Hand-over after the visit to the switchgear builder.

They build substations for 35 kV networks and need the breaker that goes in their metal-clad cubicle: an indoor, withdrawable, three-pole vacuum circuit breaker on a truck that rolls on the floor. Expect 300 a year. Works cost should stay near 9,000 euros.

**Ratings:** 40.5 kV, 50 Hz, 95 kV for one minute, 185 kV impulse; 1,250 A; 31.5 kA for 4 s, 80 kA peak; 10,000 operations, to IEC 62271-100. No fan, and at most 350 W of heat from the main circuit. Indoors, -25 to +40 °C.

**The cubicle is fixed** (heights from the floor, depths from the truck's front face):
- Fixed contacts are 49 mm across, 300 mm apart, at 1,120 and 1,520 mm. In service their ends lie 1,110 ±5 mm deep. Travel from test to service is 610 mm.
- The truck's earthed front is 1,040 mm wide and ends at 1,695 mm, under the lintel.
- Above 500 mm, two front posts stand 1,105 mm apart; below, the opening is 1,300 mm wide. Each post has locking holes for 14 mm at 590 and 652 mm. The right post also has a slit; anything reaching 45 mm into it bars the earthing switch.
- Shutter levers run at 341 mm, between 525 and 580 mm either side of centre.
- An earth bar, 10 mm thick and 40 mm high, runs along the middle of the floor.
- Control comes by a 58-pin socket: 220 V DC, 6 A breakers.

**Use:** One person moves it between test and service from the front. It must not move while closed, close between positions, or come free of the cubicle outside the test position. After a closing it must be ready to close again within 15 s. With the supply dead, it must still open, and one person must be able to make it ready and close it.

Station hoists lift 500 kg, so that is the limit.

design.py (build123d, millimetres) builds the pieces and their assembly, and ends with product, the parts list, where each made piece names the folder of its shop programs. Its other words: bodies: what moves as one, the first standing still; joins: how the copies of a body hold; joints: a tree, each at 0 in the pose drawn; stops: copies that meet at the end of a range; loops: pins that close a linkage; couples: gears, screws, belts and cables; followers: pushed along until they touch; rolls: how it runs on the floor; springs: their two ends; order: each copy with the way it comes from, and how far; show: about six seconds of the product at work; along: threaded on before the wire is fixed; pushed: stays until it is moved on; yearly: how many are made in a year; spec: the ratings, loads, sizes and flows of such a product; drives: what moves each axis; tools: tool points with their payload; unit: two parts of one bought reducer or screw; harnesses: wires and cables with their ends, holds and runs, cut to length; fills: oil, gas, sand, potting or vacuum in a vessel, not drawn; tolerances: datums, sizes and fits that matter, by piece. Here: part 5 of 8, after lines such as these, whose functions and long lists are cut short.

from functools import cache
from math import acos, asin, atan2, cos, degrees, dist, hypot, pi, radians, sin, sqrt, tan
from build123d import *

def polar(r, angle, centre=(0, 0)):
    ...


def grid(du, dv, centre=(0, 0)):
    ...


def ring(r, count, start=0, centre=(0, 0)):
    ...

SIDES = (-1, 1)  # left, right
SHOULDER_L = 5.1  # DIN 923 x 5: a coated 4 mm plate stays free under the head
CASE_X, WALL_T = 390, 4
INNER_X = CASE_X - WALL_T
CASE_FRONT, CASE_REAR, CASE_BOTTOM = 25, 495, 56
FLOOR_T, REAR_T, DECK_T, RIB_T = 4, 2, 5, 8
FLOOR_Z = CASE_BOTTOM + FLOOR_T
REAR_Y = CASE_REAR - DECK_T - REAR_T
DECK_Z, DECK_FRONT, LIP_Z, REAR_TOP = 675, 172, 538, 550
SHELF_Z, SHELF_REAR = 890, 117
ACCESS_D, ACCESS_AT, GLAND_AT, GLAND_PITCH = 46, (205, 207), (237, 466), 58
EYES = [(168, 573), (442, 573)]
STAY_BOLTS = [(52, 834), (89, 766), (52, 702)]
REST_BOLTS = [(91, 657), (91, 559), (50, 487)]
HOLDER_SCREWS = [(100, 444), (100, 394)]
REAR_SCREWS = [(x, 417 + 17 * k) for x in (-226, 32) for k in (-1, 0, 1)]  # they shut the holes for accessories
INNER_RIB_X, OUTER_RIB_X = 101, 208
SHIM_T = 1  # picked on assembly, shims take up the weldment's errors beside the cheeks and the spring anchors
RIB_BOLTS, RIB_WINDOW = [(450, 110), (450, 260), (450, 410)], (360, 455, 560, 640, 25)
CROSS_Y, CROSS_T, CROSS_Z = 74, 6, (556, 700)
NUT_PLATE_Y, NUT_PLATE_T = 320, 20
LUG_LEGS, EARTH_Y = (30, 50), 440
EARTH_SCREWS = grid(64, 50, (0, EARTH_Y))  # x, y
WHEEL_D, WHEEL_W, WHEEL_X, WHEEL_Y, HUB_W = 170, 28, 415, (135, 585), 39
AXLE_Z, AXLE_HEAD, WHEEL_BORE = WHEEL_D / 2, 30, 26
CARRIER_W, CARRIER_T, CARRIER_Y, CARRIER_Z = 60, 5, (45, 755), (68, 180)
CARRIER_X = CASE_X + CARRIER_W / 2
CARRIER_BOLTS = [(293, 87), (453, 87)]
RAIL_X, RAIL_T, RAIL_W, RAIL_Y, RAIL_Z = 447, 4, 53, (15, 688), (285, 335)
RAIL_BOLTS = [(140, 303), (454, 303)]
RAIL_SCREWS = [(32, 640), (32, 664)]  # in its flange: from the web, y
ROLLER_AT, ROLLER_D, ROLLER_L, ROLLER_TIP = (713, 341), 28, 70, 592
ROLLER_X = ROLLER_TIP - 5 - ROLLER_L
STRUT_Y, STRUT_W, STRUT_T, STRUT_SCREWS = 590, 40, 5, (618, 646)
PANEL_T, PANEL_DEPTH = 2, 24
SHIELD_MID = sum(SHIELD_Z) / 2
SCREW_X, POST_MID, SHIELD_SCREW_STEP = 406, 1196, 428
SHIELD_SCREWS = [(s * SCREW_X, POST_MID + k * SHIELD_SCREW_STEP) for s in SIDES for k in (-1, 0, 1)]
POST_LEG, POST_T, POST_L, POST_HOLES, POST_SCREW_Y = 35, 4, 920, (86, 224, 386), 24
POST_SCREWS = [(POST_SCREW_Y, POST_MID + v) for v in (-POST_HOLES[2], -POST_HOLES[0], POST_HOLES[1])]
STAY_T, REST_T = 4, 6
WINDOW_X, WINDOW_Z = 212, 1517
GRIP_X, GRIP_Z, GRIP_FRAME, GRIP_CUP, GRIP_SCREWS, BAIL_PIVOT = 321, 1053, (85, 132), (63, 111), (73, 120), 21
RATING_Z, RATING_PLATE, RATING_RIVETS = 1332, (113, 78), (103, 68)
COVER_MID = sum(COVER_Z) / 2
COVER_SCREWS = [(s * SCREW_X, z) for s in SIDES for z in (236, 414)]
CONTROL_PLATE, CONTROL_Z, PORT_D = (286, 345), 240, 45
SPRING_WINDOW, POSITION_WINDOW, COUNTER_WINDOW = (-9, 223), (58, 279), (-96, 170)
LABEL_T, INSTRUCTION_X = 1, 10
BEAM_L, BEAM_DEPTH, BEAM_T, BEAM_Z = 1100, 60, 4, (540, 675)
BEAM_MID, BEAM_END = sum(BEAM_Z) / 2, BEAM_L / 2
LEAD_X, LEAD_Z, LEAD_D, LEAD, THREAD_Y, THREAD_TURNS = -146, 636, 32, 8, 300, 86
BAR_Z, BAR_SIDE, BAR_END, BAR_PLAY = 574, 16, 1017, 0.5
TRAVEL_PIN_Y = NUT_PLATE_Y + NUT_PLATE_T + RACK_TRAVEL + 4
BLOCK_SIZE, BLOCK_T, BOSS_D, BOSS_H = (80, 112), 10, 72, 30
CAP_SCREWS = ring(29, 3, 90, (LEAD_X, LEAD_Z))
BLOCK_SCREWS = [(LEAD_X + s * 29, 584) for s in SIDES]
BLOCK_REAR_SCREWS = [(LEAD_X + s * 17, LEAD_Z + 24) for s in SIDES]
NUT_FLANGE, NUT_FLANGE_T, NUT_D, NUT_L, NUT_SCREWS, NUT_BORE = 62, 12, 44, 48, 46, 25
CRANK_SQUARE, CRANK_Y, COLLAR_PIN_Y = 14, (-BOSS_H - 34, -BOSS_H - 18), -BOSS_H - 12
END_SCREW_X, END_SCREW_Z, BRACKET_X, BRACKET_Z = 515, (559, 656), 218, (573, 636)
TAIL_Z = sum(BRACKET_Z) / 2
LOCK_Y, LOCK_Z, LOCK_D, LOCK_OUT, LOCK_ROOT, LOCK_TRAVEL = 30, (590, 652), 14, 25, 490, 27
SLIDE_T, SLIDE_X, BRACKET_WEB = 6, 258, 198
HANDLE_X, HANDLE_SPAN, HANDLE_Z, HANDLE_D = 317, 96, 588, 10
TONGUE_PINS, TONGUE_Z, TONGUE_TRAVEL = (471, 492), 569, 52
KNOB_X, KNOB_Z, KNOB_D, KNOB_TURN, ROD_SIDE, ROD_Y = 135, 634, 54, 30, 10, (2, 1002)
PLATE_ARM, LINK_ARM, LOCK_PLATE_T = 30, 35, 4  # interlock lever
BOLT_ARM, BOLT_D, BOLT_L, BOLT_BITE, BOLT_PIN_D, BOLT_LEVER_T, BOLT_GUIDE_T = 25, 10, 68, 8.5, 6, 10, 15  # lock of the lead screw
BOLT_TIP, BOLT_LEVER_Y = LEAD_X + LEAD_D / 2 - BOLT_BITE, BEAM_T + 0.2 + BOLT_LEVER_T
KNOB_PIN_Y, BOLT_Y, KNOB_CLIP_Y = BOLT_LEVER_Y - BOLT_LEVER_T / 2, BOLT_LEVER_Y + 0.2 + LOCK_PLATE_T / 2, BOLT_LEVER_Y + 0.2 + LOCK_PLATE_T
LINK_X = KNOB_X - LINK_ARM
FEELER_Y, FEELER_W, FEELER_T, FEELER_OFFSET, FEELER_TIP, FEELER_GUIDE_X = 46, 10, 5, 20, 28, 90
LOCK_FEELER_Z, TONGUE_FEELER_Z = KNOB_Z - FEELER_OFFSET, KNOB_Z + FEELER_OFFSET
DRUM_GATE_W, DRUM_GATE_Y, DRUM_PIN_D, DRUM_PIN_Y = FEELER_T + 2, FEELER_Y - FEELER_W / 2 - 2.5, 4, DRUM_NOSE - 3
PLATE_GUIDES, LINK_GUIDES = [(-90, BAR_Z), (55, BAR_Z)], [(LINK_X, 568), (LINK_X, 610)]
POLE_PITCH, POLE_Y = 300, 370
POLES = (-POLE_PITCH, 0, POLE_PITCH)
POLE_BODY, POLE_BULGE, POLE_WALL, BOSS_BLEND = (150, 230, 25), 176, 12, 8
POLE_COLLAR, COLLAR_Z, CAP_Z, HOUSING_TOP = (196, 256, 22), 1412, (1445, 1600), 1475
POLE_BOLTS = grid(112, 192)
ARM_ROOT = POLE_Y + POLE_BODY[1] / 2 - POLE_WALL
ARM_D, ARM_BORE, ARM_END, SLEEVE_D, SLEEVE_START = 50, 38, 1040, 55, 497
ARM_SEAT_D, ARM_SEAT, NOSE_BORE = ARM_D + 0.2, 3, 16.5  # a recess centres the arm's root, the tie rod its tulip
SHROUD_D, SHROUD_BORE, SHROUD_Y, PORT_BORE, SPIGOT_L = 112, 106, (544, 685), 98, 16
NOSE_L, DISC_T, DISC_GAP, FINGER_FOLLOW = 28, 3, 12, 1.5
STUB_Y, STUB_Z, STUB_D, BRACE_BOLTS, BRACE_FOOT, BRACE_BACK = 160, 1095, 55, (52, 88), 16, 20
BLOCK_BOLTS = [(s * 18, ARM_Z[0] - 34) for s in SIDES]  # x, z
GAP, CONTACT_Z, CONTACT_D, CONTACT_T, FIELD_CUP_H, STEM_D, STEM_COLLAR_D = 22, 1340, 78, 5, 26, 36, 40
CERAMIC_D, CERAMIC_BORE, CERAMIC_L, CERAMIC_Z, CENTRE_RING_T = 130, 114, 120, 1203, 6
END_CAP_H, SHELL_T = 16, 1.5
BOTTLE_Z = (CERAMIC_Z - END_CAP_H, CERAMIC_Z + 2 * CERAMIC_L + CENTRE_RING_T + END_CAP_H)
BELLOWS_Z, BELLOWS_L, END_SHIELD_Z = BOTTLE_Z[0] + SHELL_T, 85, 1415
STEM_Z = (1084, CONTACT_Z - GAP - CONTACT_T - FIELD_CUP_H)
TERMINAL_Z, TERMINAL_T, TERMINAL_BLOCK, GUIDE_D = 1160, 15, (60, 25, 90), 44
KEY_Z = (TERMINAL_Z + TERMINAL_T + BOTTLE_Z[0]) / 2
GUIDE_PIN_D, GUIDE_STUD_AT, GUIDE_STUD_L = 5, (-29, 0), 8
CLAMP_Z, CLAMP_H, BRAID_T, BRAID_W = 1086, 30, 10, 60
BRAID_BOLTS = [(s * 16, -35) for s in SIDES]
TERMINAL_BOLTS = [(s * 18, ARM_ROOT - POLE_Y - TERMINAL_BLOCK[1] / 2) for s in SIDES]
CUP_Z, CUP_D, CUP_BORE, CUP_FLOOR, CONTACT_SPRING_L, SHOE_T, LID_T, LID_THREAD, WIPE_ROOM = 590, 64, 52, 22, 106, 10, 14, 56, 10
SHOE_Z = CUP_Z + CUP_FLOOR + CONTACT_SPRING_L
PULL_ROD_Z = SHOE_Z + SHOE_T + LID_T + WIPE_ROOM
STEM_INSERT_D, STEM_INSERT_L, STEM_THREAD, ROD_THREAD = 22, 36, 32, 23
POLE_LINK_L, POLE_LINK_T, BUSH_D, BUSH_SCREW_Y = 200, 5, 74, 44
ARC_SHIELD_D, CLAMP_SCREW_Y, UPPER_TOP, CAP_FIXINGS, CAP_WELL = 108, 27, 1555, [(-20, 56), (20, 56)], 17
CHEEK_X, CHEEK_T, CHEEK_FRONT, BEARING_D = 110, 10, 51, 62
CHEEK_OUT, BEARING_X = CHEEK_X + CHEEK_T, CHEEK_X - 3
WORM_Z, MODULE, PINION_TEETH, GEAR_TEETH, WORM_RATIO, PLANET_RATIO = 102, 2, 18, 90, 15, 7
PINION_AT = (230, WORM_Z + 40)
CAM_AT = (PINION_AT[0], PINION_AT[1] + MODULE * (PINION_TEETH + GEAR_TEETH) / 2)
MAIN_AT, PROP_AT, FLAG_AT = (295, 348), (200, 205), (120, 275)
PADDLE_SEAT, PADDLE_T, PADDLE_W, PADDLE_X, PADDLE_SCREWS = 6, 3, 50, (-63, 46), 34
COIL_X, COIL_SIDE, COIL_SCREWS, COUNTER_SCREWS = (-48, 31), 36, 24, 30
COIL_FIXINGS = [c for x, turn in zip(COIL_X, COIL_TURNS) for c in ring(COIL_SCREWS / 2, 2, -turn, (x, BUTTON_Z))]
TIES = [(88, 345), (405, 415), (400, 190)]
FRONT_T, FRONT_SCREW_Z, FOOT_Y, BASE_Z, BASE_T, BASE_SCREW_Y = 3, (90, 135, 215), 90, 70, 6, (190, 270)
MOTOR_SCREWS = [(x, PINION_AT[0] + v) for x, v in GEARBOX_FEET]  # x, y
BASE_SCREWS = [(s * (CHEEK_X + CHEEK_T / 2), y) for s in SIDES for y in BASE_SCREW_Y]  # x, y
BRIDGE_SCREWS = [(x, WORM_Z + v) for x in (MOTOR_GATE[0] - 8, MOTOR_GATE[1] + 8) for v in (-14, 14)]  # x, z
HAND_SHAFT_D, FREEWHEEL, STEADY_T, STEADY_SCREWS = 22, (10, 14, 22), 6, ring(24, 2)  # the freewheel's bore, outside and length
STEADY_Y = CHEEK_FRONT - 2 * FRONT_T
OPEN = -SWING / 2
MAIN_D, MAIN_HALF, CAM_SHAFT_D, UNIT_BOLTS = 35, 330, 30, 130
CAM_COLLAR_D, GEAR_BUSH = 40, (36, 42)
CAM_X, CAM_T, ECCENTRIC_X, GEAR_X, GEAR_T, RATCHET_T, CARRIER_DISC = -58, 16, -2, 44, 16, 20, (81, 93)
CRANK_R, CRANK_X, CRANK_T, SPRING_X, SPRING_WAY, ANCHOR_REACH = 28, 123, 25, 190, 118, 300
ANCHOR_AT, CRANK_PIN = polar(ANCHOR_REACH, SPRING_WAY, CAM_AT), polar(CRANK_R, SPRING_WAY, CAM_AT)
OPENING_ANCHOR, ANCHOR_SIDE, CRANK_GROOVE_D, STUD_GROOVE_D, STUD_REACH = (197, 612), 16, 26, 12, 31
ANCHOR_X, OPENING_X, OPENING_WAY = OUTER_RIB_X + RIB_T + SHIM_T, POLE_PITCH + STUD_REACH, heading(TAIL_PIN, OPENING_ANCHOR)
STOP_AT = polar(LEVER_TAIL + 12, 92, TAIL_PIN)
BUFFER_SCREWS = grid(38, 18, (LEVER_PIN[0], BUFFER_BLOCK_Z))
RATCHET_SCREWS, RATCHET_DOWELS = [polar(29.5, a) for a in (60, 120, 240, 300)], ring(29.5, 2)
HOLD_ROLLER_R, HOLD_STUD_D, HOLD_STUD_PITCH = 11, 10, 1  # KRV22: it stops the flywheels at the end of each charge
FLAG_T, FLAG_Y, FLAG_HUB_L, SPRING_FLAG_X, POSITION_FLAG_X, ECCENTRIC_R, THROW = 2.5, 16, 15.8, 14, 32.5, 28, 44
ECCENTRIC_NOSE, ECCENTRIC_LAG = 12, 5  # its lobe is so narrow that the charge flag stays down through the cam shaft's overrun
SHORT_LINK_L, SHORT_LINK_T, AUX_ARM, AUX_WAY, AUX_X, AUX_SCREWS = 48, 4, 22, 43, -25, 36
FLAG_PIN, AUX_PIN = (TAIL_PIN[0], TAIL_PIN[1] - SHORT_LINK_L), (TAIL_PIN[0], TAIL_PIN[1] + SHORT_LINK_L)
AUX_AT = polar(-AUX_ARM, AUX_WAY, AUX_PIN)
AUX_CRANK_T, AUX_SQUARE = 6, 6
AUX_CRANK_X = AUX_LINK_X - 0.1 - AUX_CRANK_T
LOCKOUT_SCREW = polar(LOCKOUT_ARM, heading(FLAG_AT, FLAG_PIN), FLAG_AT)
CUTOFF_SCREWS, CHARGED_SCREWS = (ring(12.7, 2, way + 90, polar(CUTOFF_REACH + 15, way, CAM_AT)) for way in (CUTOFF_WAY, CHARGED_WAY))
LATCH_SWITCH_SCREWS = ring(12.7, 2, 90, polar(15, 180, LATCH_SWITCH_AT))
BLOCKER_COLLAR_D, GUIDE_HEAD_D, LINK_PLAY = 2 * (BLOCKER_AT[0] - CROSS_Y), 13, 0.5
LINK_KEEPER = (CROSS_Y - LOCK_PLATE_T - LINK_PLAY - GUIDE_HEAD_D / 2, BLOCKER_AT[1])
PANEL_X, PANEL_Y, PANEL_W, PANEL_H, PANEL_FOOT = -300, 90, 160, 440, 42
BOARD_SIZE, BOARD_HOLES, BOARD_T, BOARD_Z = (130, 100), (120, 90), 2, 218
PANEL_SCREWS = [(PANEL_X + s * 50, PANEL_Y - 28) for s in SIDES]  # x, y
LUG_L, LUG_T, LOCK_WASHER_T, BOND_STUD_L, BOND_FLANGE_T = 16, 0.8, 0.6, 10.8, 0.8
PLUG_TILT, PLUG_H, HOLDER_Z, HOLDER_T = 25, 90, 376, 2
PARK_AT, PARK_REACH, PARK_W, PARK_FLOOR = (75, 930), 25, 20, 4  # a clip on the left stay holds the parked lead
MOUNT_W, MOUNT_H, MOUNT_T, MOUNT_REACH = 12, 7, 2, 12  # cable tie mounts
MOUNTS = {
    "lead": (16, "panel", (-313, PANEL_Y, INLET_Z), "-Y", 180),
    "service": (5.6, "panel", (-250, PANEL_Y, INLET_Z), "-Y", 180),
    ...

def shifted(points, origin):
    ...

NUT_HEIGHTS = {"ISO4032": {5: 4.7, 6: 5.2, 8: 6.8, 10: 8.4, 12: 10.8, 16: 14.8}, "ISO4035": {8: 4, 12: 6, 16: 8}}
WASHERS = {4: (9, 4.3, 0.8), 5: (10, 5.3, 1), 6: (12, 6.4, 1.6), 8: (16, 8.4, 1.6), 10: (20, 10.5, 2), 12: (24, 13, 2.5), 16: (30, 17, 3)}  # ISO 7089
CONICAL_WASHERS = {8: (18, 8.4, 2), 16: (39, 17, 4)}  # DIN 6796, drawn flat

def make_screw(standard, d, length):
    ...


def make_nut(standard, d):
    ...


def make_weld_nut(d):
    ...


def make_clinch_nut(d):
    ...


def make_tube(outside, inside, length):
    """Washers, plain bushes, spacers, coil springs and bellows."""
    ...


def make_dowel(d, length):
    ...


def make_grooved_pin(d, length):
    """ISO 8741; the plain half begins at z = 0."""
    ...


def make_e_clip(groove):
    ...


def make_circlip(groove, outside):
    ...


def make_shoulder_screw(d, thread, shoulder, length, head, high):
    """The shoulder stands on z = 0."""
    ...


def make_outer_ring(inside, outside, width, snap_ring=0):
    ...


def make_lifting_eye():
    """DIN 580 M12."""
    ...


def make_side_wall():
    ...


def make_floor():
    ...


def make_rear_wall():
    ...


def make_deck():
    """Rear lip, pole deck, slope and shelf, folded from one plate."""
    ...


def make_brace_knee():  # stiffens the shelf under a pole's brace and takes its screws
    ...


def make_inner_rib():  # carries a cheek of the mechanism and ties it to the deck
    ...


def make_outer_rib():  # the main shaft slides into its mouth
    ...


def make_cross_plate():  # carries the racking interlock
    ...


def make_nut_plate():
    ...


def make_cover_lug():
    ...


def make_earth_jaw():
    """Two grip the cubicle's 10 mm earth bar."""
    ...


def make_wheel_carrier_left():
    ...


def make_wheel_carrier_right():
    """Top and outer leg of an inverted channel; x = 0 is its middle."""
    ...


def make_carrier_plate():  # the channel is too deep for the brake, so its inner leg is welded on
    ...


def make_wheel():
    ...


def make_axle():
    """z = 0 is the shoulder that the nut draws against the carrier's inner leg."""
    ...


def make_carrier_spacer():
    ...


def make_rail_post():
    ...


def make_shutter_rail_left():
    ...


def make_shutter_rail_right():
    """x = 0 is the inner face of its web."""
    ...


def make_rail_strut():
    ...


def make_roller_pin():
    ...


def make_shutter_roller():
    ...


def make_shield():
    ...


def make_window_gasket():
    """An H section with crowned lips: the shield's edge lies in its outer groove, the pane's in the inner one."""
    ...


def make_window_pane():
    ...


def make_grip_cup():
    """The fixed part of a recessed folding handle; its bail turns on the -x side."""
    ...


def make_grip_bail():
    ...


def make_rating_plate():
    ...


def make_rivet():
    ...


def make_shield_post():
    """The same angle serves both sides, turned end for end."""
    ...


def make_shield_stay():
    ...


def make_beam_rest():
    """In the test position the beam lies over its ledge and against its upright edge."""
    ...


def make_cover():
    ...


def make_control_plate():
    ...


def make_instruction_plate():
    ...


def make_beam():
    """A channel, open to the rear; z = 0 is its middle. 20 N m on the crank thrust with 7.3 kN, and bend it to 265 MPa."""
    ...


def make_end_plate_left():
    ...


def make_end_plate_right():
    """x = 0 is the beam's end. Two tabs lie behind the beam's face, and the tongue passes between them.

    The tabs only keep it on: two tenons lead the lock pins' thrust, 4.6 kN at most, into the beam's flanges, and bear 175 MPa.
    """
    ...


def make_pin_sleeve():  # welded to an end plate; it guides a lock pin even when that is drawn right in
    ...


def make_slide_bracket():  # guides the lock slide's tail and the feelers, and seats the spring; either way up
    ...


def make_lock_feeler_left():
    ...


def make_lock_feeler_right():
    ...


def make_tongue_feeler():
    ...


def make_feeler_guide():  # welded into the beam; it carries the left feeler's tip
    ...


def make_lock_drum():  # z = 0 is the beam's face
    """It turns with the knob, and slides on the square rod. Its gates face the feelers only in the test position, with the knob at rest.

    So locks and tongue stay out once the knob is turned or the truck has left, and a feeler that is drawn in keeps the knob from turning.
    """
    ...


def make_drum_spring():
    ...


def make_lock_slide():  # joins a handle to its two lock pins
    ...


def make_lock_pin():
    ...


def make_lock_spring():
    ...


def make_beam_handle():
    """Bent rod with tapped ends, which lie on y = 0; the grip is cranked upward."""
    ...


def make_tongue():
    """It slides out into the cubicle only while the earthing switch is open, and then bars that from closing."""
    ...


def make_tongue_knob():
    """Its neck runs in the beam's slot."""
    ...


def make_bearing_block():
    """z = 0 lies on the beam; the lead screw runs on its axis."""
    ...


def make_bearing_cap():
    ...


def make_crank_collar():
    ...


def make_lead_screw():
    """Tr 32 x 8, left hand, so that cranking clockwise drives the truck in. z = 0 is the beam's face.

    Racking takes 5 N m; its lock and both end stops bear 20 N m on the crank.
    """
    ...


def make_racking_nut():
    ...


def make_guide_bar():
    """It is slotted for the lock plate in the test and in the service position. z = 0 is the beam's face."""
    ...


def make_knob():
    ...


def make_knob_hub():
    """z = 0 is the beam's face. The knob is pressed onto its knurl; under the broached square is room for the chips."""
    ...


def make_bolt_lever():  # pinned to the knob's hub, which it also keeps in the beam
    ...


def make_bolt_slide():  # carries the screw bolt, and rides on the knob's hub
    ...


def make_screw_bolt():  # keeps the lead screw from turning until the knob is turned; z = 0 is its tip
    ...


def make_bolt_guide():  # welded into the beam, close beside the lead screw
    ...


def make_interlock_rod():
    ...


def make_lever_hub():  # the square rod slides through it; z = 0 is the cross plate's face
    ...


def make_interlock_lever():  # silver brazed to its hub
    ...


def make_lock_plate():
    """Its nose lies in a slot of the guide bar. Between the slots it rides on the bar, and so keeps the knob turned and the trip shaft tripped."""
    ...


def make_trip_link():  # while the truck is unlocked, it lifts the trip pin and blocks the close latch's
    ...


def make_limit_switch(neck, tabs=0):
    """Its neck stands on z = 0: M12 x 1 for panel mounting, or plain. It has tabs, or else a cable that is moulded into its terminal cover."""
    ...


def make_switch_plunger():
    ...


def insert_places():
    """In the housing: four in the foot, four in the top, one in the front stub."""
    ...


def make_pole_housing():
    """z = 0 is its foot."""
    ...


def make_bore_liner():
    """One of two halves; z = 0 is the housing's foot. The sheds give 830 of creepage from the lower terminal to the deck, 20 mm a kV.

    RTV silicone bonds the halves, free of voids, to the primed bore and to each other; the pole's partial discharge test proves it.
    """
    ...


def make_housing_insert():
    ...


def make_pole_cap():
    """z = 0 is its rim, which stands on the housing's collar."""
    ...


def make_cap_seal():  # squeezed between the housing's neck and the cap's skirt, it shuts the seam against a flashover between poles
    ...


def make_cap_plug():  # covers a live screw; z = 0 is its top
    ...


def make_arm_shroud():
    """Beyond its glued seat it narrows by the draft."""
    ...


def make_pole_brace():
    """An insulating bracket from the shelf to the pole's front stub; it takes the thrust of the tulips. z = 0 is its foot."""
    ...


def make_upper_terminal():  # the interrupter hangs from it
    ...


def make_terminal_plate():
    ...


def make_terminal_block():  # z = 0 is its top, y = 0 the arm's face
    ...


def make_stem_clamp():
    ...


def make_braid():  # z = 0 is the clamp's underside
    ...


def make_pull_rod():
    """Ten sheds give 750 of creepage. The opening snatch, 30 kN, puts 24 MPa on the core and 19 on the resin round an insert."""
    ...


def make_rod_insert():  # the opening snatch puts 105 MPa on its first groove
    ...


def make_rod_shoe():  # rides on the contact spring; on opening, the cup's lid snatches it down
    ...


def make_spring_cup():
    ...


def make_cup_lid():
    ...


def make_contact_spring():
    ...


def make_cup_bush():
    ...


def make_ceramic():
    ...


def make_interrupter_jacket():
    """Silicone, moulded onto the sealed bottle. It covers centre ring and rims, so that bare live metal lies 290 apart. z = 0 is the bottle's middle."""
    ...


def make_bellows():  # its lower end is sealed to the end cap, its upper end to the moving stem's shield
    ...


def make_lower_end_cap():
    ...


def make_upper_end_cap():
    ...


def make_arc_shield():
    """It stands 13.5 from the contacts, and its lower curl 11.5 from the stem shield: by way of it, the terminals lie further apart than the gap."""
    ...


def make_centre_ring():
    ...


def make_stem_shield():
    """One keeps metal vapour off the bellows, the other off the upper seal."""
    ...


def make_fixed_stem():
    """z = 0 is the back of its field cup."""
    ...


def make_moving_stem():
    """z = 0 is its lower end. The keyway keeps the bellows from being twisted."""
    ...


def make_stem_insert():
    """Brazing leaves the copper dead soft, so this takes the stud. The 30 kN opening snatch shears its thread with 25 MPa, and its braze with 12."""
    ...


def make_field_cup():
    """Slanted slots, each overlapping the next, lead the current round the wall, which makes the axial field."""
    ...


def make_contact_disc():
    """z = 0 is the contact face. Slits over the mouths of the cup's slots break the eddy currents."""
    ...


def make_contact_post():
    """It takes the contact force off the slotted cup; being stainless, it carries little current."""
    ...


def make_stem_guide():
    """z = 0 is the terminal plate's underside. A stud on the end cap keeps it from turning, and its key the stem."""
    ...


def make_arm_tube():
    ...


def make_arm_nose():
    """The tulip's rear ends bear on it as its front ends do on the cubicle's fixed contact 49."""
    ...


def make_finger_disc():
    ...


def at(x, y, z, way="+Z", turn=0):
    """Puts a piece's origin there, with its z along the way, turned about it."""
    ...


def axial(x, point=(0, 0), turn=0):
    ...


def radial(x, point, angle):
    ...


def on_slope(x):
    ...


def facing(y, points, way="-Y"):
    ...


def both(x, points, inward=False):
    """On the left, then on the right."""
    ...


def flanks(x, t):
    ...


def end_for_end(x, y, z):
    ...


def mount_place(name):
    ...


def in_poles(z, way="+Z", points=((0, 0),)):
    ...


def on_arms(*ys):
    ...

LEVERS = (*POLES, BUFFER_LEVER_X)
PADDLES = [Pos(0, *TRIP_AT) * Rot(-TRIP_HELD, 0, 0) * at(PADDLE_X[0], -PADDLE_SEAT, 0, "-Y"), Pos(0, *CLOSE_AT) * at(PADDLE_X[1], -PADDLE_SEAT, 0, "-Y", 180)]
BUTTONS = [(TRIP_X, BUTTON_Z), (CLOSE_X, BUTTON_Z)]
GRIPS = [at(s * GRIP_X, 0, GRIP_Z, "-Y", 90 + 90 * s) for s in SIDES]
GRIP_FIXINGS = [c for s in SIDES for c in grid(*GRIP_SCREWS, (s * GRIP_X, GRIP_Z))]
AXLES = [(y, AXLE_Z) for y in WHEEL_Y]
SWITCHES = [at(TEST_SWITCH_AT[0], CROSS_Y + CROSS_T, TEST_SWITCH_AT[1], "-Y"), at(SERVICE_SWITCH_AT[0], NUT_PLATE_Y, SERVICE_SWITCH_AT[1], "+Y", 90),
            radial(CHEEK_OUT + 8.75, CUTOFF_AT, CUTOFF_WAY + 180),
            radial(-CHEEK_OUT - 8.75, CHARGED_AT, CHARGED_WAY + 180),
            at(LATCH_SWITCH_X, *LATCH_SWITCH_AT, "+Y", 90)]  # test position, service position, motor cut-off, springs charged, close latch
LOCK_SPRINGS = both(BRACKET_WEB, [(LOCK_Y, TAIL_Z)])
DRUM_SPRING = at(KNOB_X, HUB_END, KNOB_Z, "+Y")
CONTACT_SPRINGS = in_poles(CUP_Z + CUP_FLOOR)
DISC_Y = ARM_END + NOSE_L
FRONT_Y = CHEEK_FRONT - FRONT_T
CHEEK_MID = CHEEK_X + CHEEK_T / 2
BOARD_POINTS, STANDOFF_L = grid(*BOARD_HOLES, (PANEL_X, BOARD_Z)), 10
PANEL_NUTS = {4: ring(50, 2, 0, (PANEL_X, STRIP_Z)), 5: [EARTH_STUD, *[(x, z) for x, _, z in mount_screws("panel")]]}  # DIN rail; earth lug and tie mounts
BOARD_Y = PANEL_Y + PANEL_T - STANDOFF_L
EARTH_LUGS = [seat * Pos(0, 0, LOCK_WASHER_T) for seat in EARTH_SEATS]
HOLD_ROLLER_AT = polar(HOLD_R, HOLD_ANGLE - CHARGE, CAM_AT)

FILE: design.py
# name: (standard, thread, length, places)
SCREWS = {
    "Carrier screw": ("ISO4762", 12, 80, both(CASE_X + CARRIER_W, CARRIER_BOLTS)),
    "Rail bolt": ("ISO4017", 10, 80, both(RAIL_X + RAIL_T, RAIL_BOLTS)),
    "Roller bolt": ("ISO4017", 10, 20, both(RAIL_X, [ROLLER_AT], inward=True)),
    "Strut screw": ("ISO4017", 8, 20, [at(s * (RAIL_X - STRUT_W / 2), y, CARRIER_Z[1] + STRUT_T) for s in SIDES for y in STRUT_SCREWS]),
    "Accessory screw": ("ISO7380", 6, 12, facing(REAR_Y, REAR_SCREWS) + [at(s * (RAIL_X + x), y, RAIL_Z[1]) for s in SIDES for x, y in RAIL_SCREWS]),
    "Earth jaw screw": ("ISO4017", 8, 16, [at(x, y, CASE_BOTTOM - 3, "-Z") for x, y in EARTH_SCREWS]),
    "Stay bolt": ("ISO4017", 10, 25, both(CASE_X + STAY_T, STAY_BOLTS)),
    "Rest bolt": ("ISO4017", 10, 25, both(CASE_X + REST_T, REST_BOLTS)),
    "Post screw": ("ISO4762", 6, 16, both(CASE_X + STAY_T + POST_T, POST_SCREWS)),
    "Shield screw": ("ISO7380", 8, 16, facing(0, SHIELD_SCREWS)),
    "Cover screw": ("ISO7380", 8, 16, facing(0, COVER_SCREWS)),
    "Grip screw": ("ISO7045", 4, 8, facing(-3, GRIP_FIXINGS)),
    "Beam screw": ("ISO7380", 8, 16, facing(0, [(s * x, z) for x, zs in ((BRACKET_X, BRACKET_Z), (END_SCREW_X, END_SCREW_Z)) for s in SIDES for z in zs])),
    "Handle screw": ("ISO4762", 6, 16, facing(LOCK_Y + SLIDE_T / 2, [(s * HANDLE_X + k * HANDLE_SPAN / 2, HANDLE_Z) for s in SIDES for k in SIDES], "+Y")),
    "Tongue knob screw": ("ISO4762", 6, 12, facing(2 * BEAM_T + 0.1, [(TONGUE_PINS[1], TONGUE_Z)], "+Y")),
    "Bearing cap screw": ("ISO4762", 5, 12, facing(-BOSS_H - 5, CAP_SCREWS)),
    "Bearing block screw": ("ISO4762", 6, 20, facing(-BLOCK_T, BLOCK_SCREWS)),
    "Block rear screw": ("ISO4762", 6, 12, facing(BEAM_T, BLOCK_REAR_SCREWS, "+Y")),
    "Guide bar bolt": ("ISO4017", 10, 30, facing(-BLOCK_T, [(LEAD_X, BAR_Z)])),
    "Nut screw": ("ISO4762", 8, 25, facing(NUT_PLATE_Y - NUT_FLANGE_T, grid(NUT_SCREWS, NUT_SCREWS, (LEAD_X, LEAD_Z)))),
    "Bush screw": ("ISO4762", 5, 16, in_poles(DECK_Z + 8, points=ring(BUSH_SCREW_Y, 2, 90))),
    "Pole bolt": ("ISO4017", 12, 25, in_poles(DECK_Z - DECK_T, "-Z", POLE_BOLTS)),
    "Upper terminal screw": ("ISO4762", 12, 35, in_poles(HOUSING_TOP + TERMINAL_T, points=POLE_BOLTS)),
    "Fixed stem bolt": ("ISO4017", 16, 50, in_poles(HOUSING_TOP + TERMINAL_T)),  # 80 N m at most, since the brazed copper is soft
    "Pole cap screw": ("ISO4762", 8, 35, in_poles(UPPER_TOP + 20, points=CAP_FIXINGS)),
    "Terminal plate screw": ("ISO4762", 8, 30, in_poles(TERMINAL_Z + TERMINAL_T, points=TERMINAL_BOLTS)),
    "Terminal block screw": ("ISO4762", 10, 35, facing(ARM_ROOT + POLE_WALL, [(x + u, z) for x in POLES for u, z in BLOCK_BOLTS], "+Y")),
    "Upper braid screw": ("ISO4017", 8, 25, in_poles(TERMINAL_Z - BRAID_T, "-Z", BRAID_BOLTS)),
    "Lower braid screw": ("ISO4017", 8, 25, in_poles(CLAMP_Z - BRAID_T, "-Z", BRAID_BOLTS)),
    "Clamp screw": ("ISO4762", 8, 50, [axial(x + BRAID_W / 2, (POLE_Y + CLAMP_SCREW_Y, CLAMP_Z + CLAMP_H / 2)) for x in POLES]),
    "Brace foot screw": ("ISO4762", 8, 35, [at(x, y, SHELF_Z + BRACE_FOOT) for x in POLES for y in BRACE_BOLTS]),
    "Knee screw": ("ISO4762", 8, 16, [on_slope(x) for x in POLES]),
    "Brace screw": ("ISO4762", 12, 35, facing(STUB_Y - BRACE_BACK, [(x, STUB_Z) for x in POLES])),
    "Tie screw": ("ISO4762", 8, 25, both(CHEEK_OUT, [*TIES, FLAG_AT])),
    "Base screw": ("ISO4762", 6, 16, [at(*c, BASE_Z, "-Z") for c in BASE_SCREWS]),
    "Motor screw": ("ISO4762", 6, 16, [at(*c, BASE_Z, "-Z") for c in MOTOR_SCREWS]),
    "Foot screw": ("ISO4762", 6, 16, [at(s * CHEEK_MID, FOOT_Y, CASE_BOTTOM, "-Z") for s in SIDES]),
    "Front plate screw": ("ISO4762", 5, 12, facing(FRONT_Y, [(s * CHEEK_MID, z) for s in SIDES for z in FRONT_SCREW_Z])),
    "Cheek bolt": ("ISO4017", 12, 30, both(CHEEK_OUT, RIB_BOLTS)),
    "Flange unit bolt": ("ISO4017", 14, 40, both(OUTER_RIB_X + RIB_T + 16, ring(UNIT_BOLTS / 2, 2, 90, MAIN_AT))),
    "Anchor screw": ("ISO4762", 8, 20, both(CASE_X, [OPENING_ANCHOR]) + both(OUTER_RIB_X, [OPENING_ANCHOR], inward=True)),
    "Pinion screw": ("ISO4762", 6, 12, [axial(GEAR_X + GEAR_T + 3.6, PINION_AT)]),
    "Crank bolt": ("ISO4017", 10, 20, both(CRANK_X + CRANK_T + 3, [CAM_AT])),
    "Ratchet screw": ("ISO4762", 6, 20, [at(GEAR_X + 7, *CAM_AT, "-X") * Pos(*c) for c in RATCHET_SCREWS]),
    "Eccentric set screw": ("ISO4026", 6, 6, [radial(ECCENTRIC_X + 6, polar(CAM_COLLAR_D / 2 + 6, 90 - ECCENTRIC_LAG, CAM_AT), 90 - ECCENTRIC_LAG)]),
    "Lever set screw": ("ISO4026", 8, 10, [radial(x, polar(MAIN_D / 2 + 10, OPEN + 90, MAIN_AT), OPEN + 90) for x in LEVERS]),
    "Paddle screw": ("ISO4762", 5, 12, [paddle * Pos(s * PADDLE_SCREWS / 2, 0, PADDLE_T) for paddle in PADDLES for s in SIDES]),
    "Coil screw": ("ISO7045", 4, 8, facing(FRONT_Y, COIL_FIXINGS)),
    "Counter screw": ("ISO7045", 3, 6, facing(FRONT_Y - 2, ring(COUNTER_SCREWS / 2 + 3, 2, 90, COUNTER_WINDOW))),
    "Auxiliary switch screw": ("ISO4762", 5, 20, [at(-CHEEK_OUT, *c, "-X") for c in ring(AUX_SCREWS / 2, 2, 90, AUX_AT)]),
    "Aux crank screw": ("ISO7045", 4, 8, [axial(AUX_CRANK_X + AUX_CRANK_T, AUX_AT)]),
    "Cut-off switch screw": ("ISO4762", 4, 25, [axial(CHEEK_OUT + 17.5, c) for c in CUTOFF_SCREWS] + [axial(17.5 - CHEEK_X, c) for c in LATCH_SWITCH_SCREWS]),
    "Charged switch screw": ("ISO4762", 4, 25, [at(-CHEEK_OUT - 17.5, *c, "-X") for c in CHARGED_SCREWS]),
    "Steady screw": ("ISO4762", 4, 12, facing(STEADY_Y - STEADY_T, shifted(STEADY_SCREWS, (0, -WORM_Z))) + facing(STEADY_Y, BRIDGE_SCREWS)),
    "Lockout screw": ("ISO4762", 5, 10, [axial(POSITION_FLAG_X + FLAG_T, LOCKOUT_SCREW)]),
    "Stop bolt": ("ISO4017", 12, 25, [axial(CHEEK_OUT, STOP_AT)]),
    "Buffer block screw": ("ISO4762", 8, 25, [axial(CHEEK_OUT, c) for c in BUFFER_SCREWS]),
    "Panel screw": ("ISO4762", 6, 12, [at(x, y, FLOOR_Z + PANEL_T) for x, y in PANEL_SCREWS]),
    "Board screw": ("ISO7045", 3, 6, facing(BOARD_Y - BOARD_T, BOARD_POINTS)),
    "DIN rail screw": ("ISO7045", 4, 8, facing(PANEL_Y - 1, PANEL_NUTS[4])),
    "Earth screw": ("ISO7045", 5, 8, [EARTH_LUGS[-1] * Pos(0, 0, LUG_T)]),
    "Mount screw": ("ISO7045", 5, 8, [mount_place(name) * Pos(0, MOUNT_REACH, MOUNT_T) for name in MOUNTS]),
    "Elbow screw": ("ISO4762", 4, 10, [at(-CASE_X - 4, *c, "-X") for c in grid(GLAND_PITCH, GLAND_PITCH, GLAND_AT)]),
    "Holder screw": ("ISO4762", 6, 12, [at(-CASE_X - HOLDER_T, *c, "-X") for c in HOLDER_SCREWS]),
    "Conduit clip screw": ("ISO7045", 5, 16, [at(-CASE_X - STAY_T - PARK_FLOOR, *PARK_AT, "-X")]),
    "Arm tie rod": ("ROD", 16, 655, on_arms(ARM_ROOT + 630)),
    "Stem stud": ("ROD", 16, STEM_THREAD + ROD_THREAD, in_poles(STEM_Z[0] + STEM_THREAD)),
}
# Screws that bear on resin, on aluminium or over a square hole, and the bolts on the painted sides, stand on washers.
UNDER = {"Steady washer": "Steady screw", "Bush washer": "Bush screw", "Pole cap washer": "Pole cap screw", "Terminal block washer": "Terminal block screw",
         "Brace foot washer": "Brace foot screw", "Brace washer": "Brace screw", "Stay washer": "Stay bolt", "Rest washer": "Rest bolt",
         "Rail washer": "Rail bolt", "Strut washer": "Strut screw", "Aux crank washer": "Aux crank screw"}
# Conical washers keep the bolted current joints tight as they warm and cool.
SPRUNG = {"Terminal plate washer": "Terminal plate screw", "Upper braid washer": "Upper braid screw", "Lower braid washer": "Lower braid screw",
          "Clamp washer": "Clamp screw", "Stem washer": "Fixed stem bolt"}
UNDER.update(SPRUNG)
# Screws and nuts that turn, or that each operation shakes, go in with thread lock.
LOCKED = ("Beam screw", "Block rear screw", "Pinion screw", "Crank bolt", "Ratchet screw", "Paddle screw", "Lever set screw", "Eccentric set screw",
          "Anchor screw", "Roller bolt", "Earth jaw screw", "Knee screw", "Aux crank screw", "Tie screw", "Base screw", "Motor screw", "Foot screw",
          "Front plate screw", "Cheek bolt", "Flange unit bolt", "Coil screw", "Cut-off switch screw", "Stop bolt", "Buffer block screw", "Handle screw",
          "Tongue knob screw", "Bearing cap screw", "Bearing block screw", "Guide bar bolt", "Nut screw", "Bush screw", "Pole bolt", "Axle nut", "Prop nut",
          "Hold roller nut", "Flag nut", "Tongue nut", "Stem stud", "Steady screw", "Charged switch screw", "Lockout nut", "Accessory nut")
FINE_NUTS = {"Hold roller nut": f"x{HOLD_STUD_PITCH}"}
# Where plate is too thin for a thread, a nut is welded behind it. name: (its screw, the grip, the pieces that carry it)
BEHIND = {
    "Strut nut": ("Strut screw", STRUT_T + CARRIER_T, "Wheel carrier left", "Wheel carrier right"),
    "Earth jaw nut": ("Earth jaw screw", 3 + FLOOR_T, "Floor"),
    "Floor nut": ("Panel screw", PANEL_T + FLOOR_T, "Floor"),
    "Post nut": ("Post screw", POST_T + STAY_T, "Shield stay"),
    "Shield nut": ("Shield screw", PANEL_T + POST_T, "Shield post"),
    "Cover nut": ("Cover screw", PANEL_T + POST_T, "Cover lug"),
    "Beam nut": ("Beam screw", 2 * BEAM_T, "Slide bracket", "End plate left", "End plate right"),
    "Block nut": ("Bearing block screw", BLOCK_T + BEAM_T, "Beam"),
    "Cheek nut": ("Cheek bolt", CHEEK_T + SHIM_T + RIB_T, "Inner rib"),
    "Flange unit nut": ("Flange unit bolt", 16 + RIB_T, "Outer rib"),
    "Holder nut": ("Holder screw", HOLDER_T + WALL_T, "Side wall-1"),
}
# name: (standard, thread, places)
NUTS = {
    "Axle nut": ("ISO4032", 16, both(CASE_X, AXLES, inward=True)),
    "Carrier nut": ("ISO4032", 12, both(INNER_X, CARRIER_BOLTS, inward=True)),
    "Rail nut": ("ISO4032", 10, both(INNER_X, RAIL_BOLTS, inward=True)),
    "Accessory nut": ("ISO4032", 6, facing(REAR_Y + REAR_T, REAR_SCREWS, "+Y")
                      + [at(s * (RAIL_X + x), y, RAIL_Z[1] - RAIL_T, "-Z") for s in SIDES for x, y in RAIL_SCREWS]),
    "Stay nut": ("ISO4032", 10, both(INNER_X, STAY_BOLTS, inward=True)),
    "Rest nut": ("ISO4032", 10, both(INNER_X, REST_BOLTS, inward=True)),
    "Eye nut": ("ISO4032", 12, both(INNER_X, EYES, inward=True)),
    "Arm nut": ("ISO4032", 16, on_arms(DISC_Y + 2 * DISC_T + DISC_GAP)),
    "Wipe lock nut": ("ISO4035", 16, in_poles(CUP_Z, "-Z")),
    "Adjuster nut": ("ISO4032", 12, [radial(s * SPRING_X, polar(9, SPRING_WAY, ANCHOR_AT), SPRING_WAY) for s in SIDES]),
    "Adjuster lock nut": ("ISO4035", 12, [radial(s * SPRING_X, polar(-9, SPRING_WAY, ANCHOR_AT), SPRING_WAY + 180) for s in SIDES]),
    **{name: (standard, 8, [radial(s * OPENING_X, polar(ANCHOR_SIDE / 2 + lift, OPENING_WAY, OPENING_ANCHOR), OPENING_WAY) for s in SIDES])
       for name, standard, lift in (("Tensioner nut", "ISO4032", 0), ("Tensioner lock nut", "ISO4035", NUT_HEIGHTS["ISO4032"][8]))},
    "Lockout nut": ("ISO4032", 5, [at(POSITION_FLAG_X, *LOCKOUT_SCREW, "-X")]),
    "Conduit clip nut": ("ISO4032", 5, [axial(-CASE_X, PARK_AT)]),
    "Prop nut": ("ISO4032", 12, [at(-CHEEK_OUT, *PROP_AT, "-X")]),
    "Hold roller nut": ("ISO4032", HOLD_STUD_D, [at(CARRIER_DISC[0], *HOLD_ROLLER_AT, "-X")]),
    "Flag nut": ("ISO4032", 6, [axial(POSITION_FLAG_X + FLAG_T, FLAG_PIN)]),
    "Tongue nut": ("ISO4032", 8, facing(2 * BEAM_T + 0.1, [(TONGUE_PINS[0], TONGUE_Z)], "+Y")),
    "Button guide nut": ("ISO4035", 16, facing(CHEEK_FRONT, BUTTONS, "+Y")),
}


def copies(piece, places):
    return [place * piece for place in places]


def washer_size(screw):
    return (CONICAL_WASHERS if screw in SPRUNG.values() else WASHERS)[SCREWS[screw][1]]


def screws(name):
    standard, d, length, places = SCREWS[name]
    lift = Pos(0, 0, washer_size(name)[2] if name in UNDER.values() else 0)
    return copies(make_screw(standard, d, length), [place * lift for place in places])


def washers(name):
    return copies(make_tube(*washer_size(UNDER[name])), SCREWS[UNDER[name]][3])


def nuts(name):
    return copies(make_nut(*NUTS[name][:2]), NUTS[name][2])


def behind(name):
    screw, grip, *_ = BEHIND[name]
    return [place * Pos(0, 0, -grip) * Rot(180, 0, 0) for place in SCREWS[screw][3]]


def weld_nuts(name):
    return copies(make_weld_nut(SCREWS[BEHIND[name][0]][1]), behind(name))


if __name__ == "__main__":
    assembly = Compound(children=[
        *copies(make_side_wall(), flanks(INNER_X, WALL_T)),  # Side wall
        Pos(0, 0, CASE_BOTTOM) * make_floor(),  # Floor-1
        at(0, REAR_Y + REAR_T, 0, "-Y") * make_rear_wall(),  # Rear wall-1
        Location() * make_deck(),  # Deck-1
        *copies(make_brace_knee(), [Pos(x, 0, 0) for x in POLES]),  # Brace knee
        *copies(make_inner_rib(), flanks(INNER_RIB_X, RIB_T)),  # Inner rib
        *copies(make_outer_rib(), flanks(OUTER_RIB_X, RIB_T)),  # Outer rib
        at(0, CROSS_Y + CROSS_T, 0, "-Y") * make_cross_plate(),  # Cross plate-1
        at(0, NUT_PLATE_Y + NUT_PLATE_T, 0, "-Y") * make_nut_plate(),  # Nut plate-1
        *copies(make_cover_lug(), [end_for_end(CASE_X * x / SCREW_X, PANEL_T, z) for x, z in COVER_SCREWS]),  # Cover lug
        *copies(make_earth_jaw(), [at(0, EARTH_Y, CASE_BOTTOM, turn=a) for a in (180, 0)]),  # Earth jaw
        *copies(make_lifting_eye(), [place * Rot(0, 0, 45) for place in both(CASE_X, EYES)]),  # Lifting eye

        Pos(-CARRIER_X, 0, 0) * make_wheel_carrier_left(),  # Wheel carrier left-1
        Pos(CARRIER_X, 0, 0) * make_wheel_carrier_right(),  # Wheel carrier right-1
        *copies(make_carrier_plate(), [Pos(x, 0, 0) for x in (-CASE_X - CARRIER_T, CASE_X)]),  # Carrier plate
        *copies(make_wheel(), both(WHEEL_X, AXLES)),  # Wheel
        *copies(make_tube(WHEEL_BORE + 0.04, 20, HUB_W), both(WHEEL_X - HUB_W / 2, AXLES)),  # Wheel bush
        *copies(make_axle(), both(CASE_X + CARRIER_T, AXLES)),  # Axle
        *copies(make_carrier_spacer(), both(CASE_X + CARRIER_T, CARRIER_BOLTS)),  # Carrier spacer
        *copies(make_rail_post(), both(CASE_X, RAIL_BOLTS)),  # Rail post
        Pos(-RAIL_X, 0, 0) * make_shutter_rail_left(),  # Shutter rail left-1
        Pos(RAIL_X, 0, 0) * make_shutter_rail_right(),  # Shutter rail right-1
        *copies(make_rail_strut(), [Pos(s * (RAIL_X - STRUT_W / 2), STRUT_Y, CARRIER_Z[1]) for s in SIDES]),  # Rail strut
        *copies(make_roller_pin(), both(RAIL_X + RAIL_T, [ROLLER_AT])),  # Roller pin
        *copies(make_shutter_roller(), both(ROLLER_X, [ROLLER_AT])),  # Shutter roller

        *copies(make_e_clip(12), both(ROLLER_X + ROLLER_L + 0.2, [ROLLER_AT])),  # Roller clip

        *copies(make_shield_stay(), flanks(CASE_X, STAY_T)),  # Shield stay
        *copies(make_shield_post(), [end_for_end(s * (CASE_X + STAY_T), PANEL_T, POST_MID) for s in SIDES]),  # Shield post
        *copies(make_beam_rest(), flanks(CASE_X, REST_T)),  # Beam rest
        at(0, 0, SHIELD_MID, "-Y") * make_shield(),  # Shield-1
        *copies(make_window_gasket(), facing(PANEL_T / 2, [(s * WINDOW_X, WINDOW_Z) for s in SIDES])),  # Window gasket
        *copies(make_window_pane(), facing(PANEL_T / 2, [(s * WINDOW_X, WINDOW_Z) for s in SIDES])),  # Window pane
        *copies(make_grip_cup(), GRIPS),  # Grip cup
        *copies(make_clinch_nut(4), facing(PANEL_T, GRIP_FIXINGS, "+Y")),  # Grip nut
        *copies(make_grip_bail(), [grip * Pos(-BAIL_PIVOT, 0, -1) for grip in GRIPS]),  # Grip bail
        at(0, 0, RATING_Z, "-Y") * make_rating_plate(),  # Rating plate-1
        *copies(make_rivet(), facing(-LABEL_T, grid(*RATING_RIVETS, (0, RATING_Z)))),  # Rivet
        at(0, 0, COVER_MID, "-Y") * make_cover(),  # Cover-1
        at(0, 0, CONTROL_Z, "-Y") * make_control_plate(),  # Control plate-1

        Pos(0, 0, BEAM_MID) * make_beam(),  # Beam-1
        at(INSTRUCTION_X, 0, BEAM_MID, "-Y") * make_instruction_plate(),  # Instruction plate-1
        Pos(-BEAM_END, 0, BEAM_MID) * make_end_plate_left(),  # End plate left-1
        Pos(BEAM_END, 0, BEAM_MID) * make_end_plate_right(),  # End plate right-1
        *copies(make_pin_sleeve(), both(BEAM_END - BEAM_T, [(LOCK_Y, z) for z in LOCK_Z], inward=True)),  # Pin sleeve
        *copies(make_slide_bracket(), [end_for_end(s * BRACKET_WEB, BEAM_T, TAIL_Z) for s in SIDES]),  # Slide bracket
        *copies(make_lock_slide(), [at(0, LOCK_Y, 0, turn=a) * at(0, 0, 0, "-Y") for a in (180, 0)]),  # Lock slide
        *copies(make_lock_pin(), both(LOCK_ROOT, [(LOCK_Y, z) for z in LOCK_Z])),  # Lock pin
        Pos(0, 0, LOCK_FEELER_Z) * make_lock_feeler_left(),  # Lock feeler left-1
        Pos(0, 0, LOCK_FEELER_Z) * make_lock_feeler_right(),  # Lock feeler right-1
        Pos(0, 0, TONGUE_FEELER_Z) * make_tongue_feeler(),  # Tongue feeler-1
        axial(FEELER_GUIDE_X) * make_feeler_guide(),  # Feeler guide-1
        at(KNOB_X, 0, KNOB_Z, "+Y") * make_lock_drum(),  # Lock drum-1
        DRUM_SPRING * make_drum_spring(),  # Drum spring-1
        axial(KNOB_X - 10, (DRUM_PIN_Y, KNOB_Z)) * make_dowel(DRUM_PIN_D, 20),  # Drum stop pin-1
        *copies(make_lock_spring(), LOCK_SPRINGS),  # Lock spring
        *copies(make_beam_handle(), [Pos(s * HANDLE_X, LOCK_Y - SLIDE_T / 2, HANDLE_Z) for s in SIDES]),  # Beam handle
        at(0, 2 * BEAM_T + 0.1, 0, "-Y") * make_tongue(),  # Tongue-1
        at(TONGUE_PINS[1], BEAM_T + 0.1, TONGUE_Z, "-Y") * make_tongue_knob(),  # Tongue knob-1
        at(TONGUE_PINS[0], BEAM_T + 0.1, TONGUE_Z, "-Y") * make_shoulder_screw(8, 11, 10, SHOULDER_L, 16, 3.8),  # Tongue screw-1
        at(LEAD_X, 0, LEAD_Z, "-Y") * make_bearing_block(),  # Bearing block-1
        at(LEAD_X, -BOSS_H, LEAD_Z, "-Y") * make_bearing_cap(),  # Bearing cap-1
        at(LEAD_X, -BOSS_H, LEAD_Z, "+Y") * make_outer_ring(28.6, 47, 14),  # Racking bearing outer-1
        at(LEAD_X, -BOSS_H, LEAD_Z, "+Y") * make_tube(28.6, 20, 14),  # Racking bearing inner-1
        at(LEAD_X, -BOSS_H, LEAD_Z, "-Y") * make_crank_collar(),  # Crank collar-1
        axial(LEAD_X - 20, (COLLAR_PIN_Y, LEAD_Z)) * make_dowel(5, 40),  # Collar pin-1
        at(LEAD_X, 0, LEAD_Z, "+Y") * make_lead_screw(),  # Lead screw-1
        at(LEAD_X, NUT_PLATE_Y - NUT_FLANGE_T, LEAD_Z, "+Y") * make_racking_nut(),  # Racking nut-1
        at(LEAD_X, 0, BAR_Z, "+Y") * make_guide_bar(),  # Guide bar-1
        at(LEAD_X + 21, TRAVEL_PIN_Y, BAR_Z, "-X") * make_dowel(8, 45),  # Travel stop pin-1
        at(KNOB_X, -3, KNOB_Z, "-Y") * make_knob(),  # Knob-1
        at(KNOB_X, 0, KNOB_Z, "-Y") * make_knob_hub(),  # Knob hub-1
        axial(KNOB_X - 16, (KNOB_PIN_Y, KNOB_Z)) * make_dowel(4, 32),  # Knob pin-1
        at(KNOB_X, BOLT_LEVER_Y, KNOB_Z, "-Y") * make_bolt_lever(),  # Bolt lever-1
        at(KNOB_X, KNOB_CLIP_Y, KNOB_Z + BOLT_ARM, "-Y") * make_dowel(BOLT_PIN_D, 14),  # Bolt pin-1
        at(0, BOLT_Y, 0, "-Y") * make_bolt_slide(),  # Bolt slide-1
        axial(BOLT_TIP, (BOLT_Y, LEAD_Z)) * make_screw_bolt(),  # Screw bolt-1
        axial(LEAD_X + LEAD_D / 2 + 2.5) * make_bolt_guide(),  # Bolt guide-1
        at(KNOB_X, 0, KNOB_Z, "+Y") * make_interlock_rod(),  # Interlock rod-1
        at(KNOB_X, CROSS_Y, KNOB_Z, "-Y") * make_lever_hub(),  # Lever hub-1
        at(KNOB_X, CROSS_Y, KNOB_Z, "-Y") * make_interlock_lever(),  # Interlock lever-1
        *copies(make_circlip(21, 27), [at(KNOB_X, y + 0.2, KNOB_Z, "+Y") for y in (KNOB_CLIP_Y, CROSS_Y + CROSS_T)]),  # Hub circlip
        *copies(make_dowel(8, 12), facing(CROSS_Y - 0.2, [(KNOB_X, KNOB_Z + PLATE_ARM), (LINK_X, KNOB_Z)])),  # Interlock pin
        at(0, CROSS_Y - 0.1, 0, "-Y") * make_lock_plate(),  # Lock plate-1
        at(LINK_X, CROSS_Y - 0.1, 0, "-Y") * make_trip_link(),  # Trip link-1
        *copies(make_shoulder_screw(6, 9, 8, SHOULDER_L, GUIDE_HEAD_D, 3.1),
                [*facing(CROSS_Y, PLATE_GUIDES + LINK_GUIDES), at(CHEEK_X, *LINK_KEEPER, "-X")]),  # Guide screw
        *copies(make_limit_switch(12), SWITCHES[:2]),  # Limit switch
        *copies(make_switch_plunger(), [SWITCHES[0] * Pos(0, 0, -3), SWITCHES[1]]),  # Switch plunger
        SWITCHES[0] * Pos(0, 0, CROSS_T) * make_nut("ISO4035", 12),  # Switch nut-1
        SWITCHES[2] * make_limit_switch(11, 2),  # Cut-off switch-1
        SWITCHES[2] * make_switch_plunger(),  # Cut-off plunger-1
        SWITCHES[3] * make_limit_switch(11, 4),  # Charged switch-1
        SWITCHES[3] * make_switch_plunger(),  # Charged plunger-1
        SWITCHES[4] * make_limit_switch(11, 2),  # Cut-off switch-2
        SWITCHES[4] * make_switch_plunger(),  # Cut-off plunger-2

        *copies(make_pole_housing(), in_poles(DECK_Z)),  # Pole housing
        *copies(make_housing_insert(), [pole * place for pole in in_poles(DECK_Z) for place in insert_places()]),  # Housing insert
        *copies(make_bore_liner(), [pole * Rot(0, 0, turn) for pole in in_poles(DECK_Z) for turn in (0, 180)]),  # Bore liner
        *copies(make_pole_cap(), in_poles(CAP_Z[0])),  # Pole cap
        *copies(make_cap_seal(), in_poles(CAP_Z[0])),  # Cap seal
        *copies(make_cap_plug(), in_poles(CAP_Z[1], points=CAP_FIXINGS)),  # Cap plug
        *copies(make_arm_shroud(), on_arms(SHROUD_Y[0])),  # Arm shroud
        *copies(make_pole_brace(), [Pos(x, 0, SHELF_Z) for x in POLES]),  # Pole brace
        *copies(make_upper_terminal(), in_poles(HOUSING_TOP)),  # Upper terminal
        *copies(make_terminal_plate(), in_poles(TERMINAL_Z)),  # Terminal plate
        *copies(make_terminal_block(), [Pos(x, ARM_ROOT, TERMINAL_Z) for x in POLES]),  # Terminal block
        *copies(make_stem_clamp(), in_poles(CLAMP_Z)),  # Stem clamp
        *copies(make_braid(), in_poles(CLAMP_Z)),  # Braid
        *copies(make_pull_rod(), in_poles(PULL_ROD_Z)),  # Pull rod
        *copies(make_rod_insert(), in_poles(PULL_ROD_Z) + in_poles(STEM_Z[0], "-Z")),  # Rod insert
        *copies(make_rod_shoe(), in_poles(SHOE_Z)),  # Rod shoe
        *copies(make_spring_cup(), in_poles(CUP_Z)),  # Spring cup
        *copies(make_cup_lid(), in_poles(SHOE_Z + SHOE_T)),  # Cup lid
        *copies(make_contact_spring(), CONTACT_SPRINGS),  # Contact spring
        *copies(make_cup_bush(), in_poles(DECK_Z)),  # Cup bush
        *copies(make_ceramic(), in_poles(CERAMIC_Z) + in_poles(CERAMIC_Z + CERAMIC_L + CENTRE_RING_T)),  # Ceramic
        *copies(make_centre_ring(), in_poles(CERAMIC_Z + CERAMIC_L)),  # Centre ring
        *copies(make_arc_shield(), in_poles(sum(BOTTLE_Z) / 2)),  # Arc shield
        *copies(make_interrupter_jacket(), in_poles(sum(BOTTLE_Z) / 2)),  # Interrupter jacket
        *copies(make_lower_end_cap(), in_poles(BOTTLE_Z[0])),  # Lower end cap
        *copies(make_upper_end_cap(), in_poles(BOTTLE_Z[1], "-Z")),  # Upper end cap
        *copies(make_tube(100, 88, 0.5), in_poles(BOTTLE_Z[1] - SHELL_T, "-Z")),  # Getter
        *copies(make_bellows(), in_poles(BELLOWS_Z)),  # Bellows
        *copies(make_stem_shield(), in_poles(BELLOWS_Z + BELLOWS_L + SHELL_T, "-Z") + in_poles(END_SHIELD_Z)),  # Stem shield
        *copies(make_fixed_stem(), in_poles(CONTACT_Z + CONTACT_T + FIELD_CUP_H)),  # Fixed stem
        *copies(make_moving_stem(), in_poles(STEM_Z[0])),  # Moving stem
        *copies(make_stem_insert(), in_poles(STEM_Z[0])),  # Stem insert
        *copies(make_field_cup(), in_poles(STEM_Z[1]) + in_poles(CONTACT_Z + CONTACT_T + FIELD_CUP_H, "-Z")),  # Field cup
        *copies(make_contact_disc(), in_poles(CONTACT_Z - GAP, "-Z") + in_poles(CONTACT_Z)),  # Contact disc
        *copies(make_contact_post(), in_poles(CONTACT_Z - GAP - CONTACT_T, "-Z") + in_poles(CONTACT_Z + CONTACT_T)),  # Contact post
        *copies(make_stem_guide(), in_poles(TERMINAL_Z)),  # Stem guide
        *copies(make_grooved_pin(GUIDE_PIN_D, 20), in_poles(KEY_Z, "+X", [(STEM_D / 2 - 2.7, 0)])),  # Guide key
        *copies(make_dowel(GUIDE_PIN_D, GUIDE_STUD_L), in_poles(BOTTLE_Z[0], "-Z", [GUIDE_STUD_AT])),  # Guide stud
        *copies(make_arm_tube(), on_arms(ARM_ROOT - ARM_SEAT)),  # Arm tube
        *copies(make_tube(SLEEVE_D, ARM_D, ARM_END - SLEEVE_START), on_arms(SLEEVE_START)),  # Arm sleeve
        *copies(make_arm_nose(), on_arms(ARM_END)),  # Arm nose
        *copies(make_finger_disc(), on_arms(DISC_Y) + on_arms(DISC_Y + DISC_T + DISC_GAP)),  # Finger disc
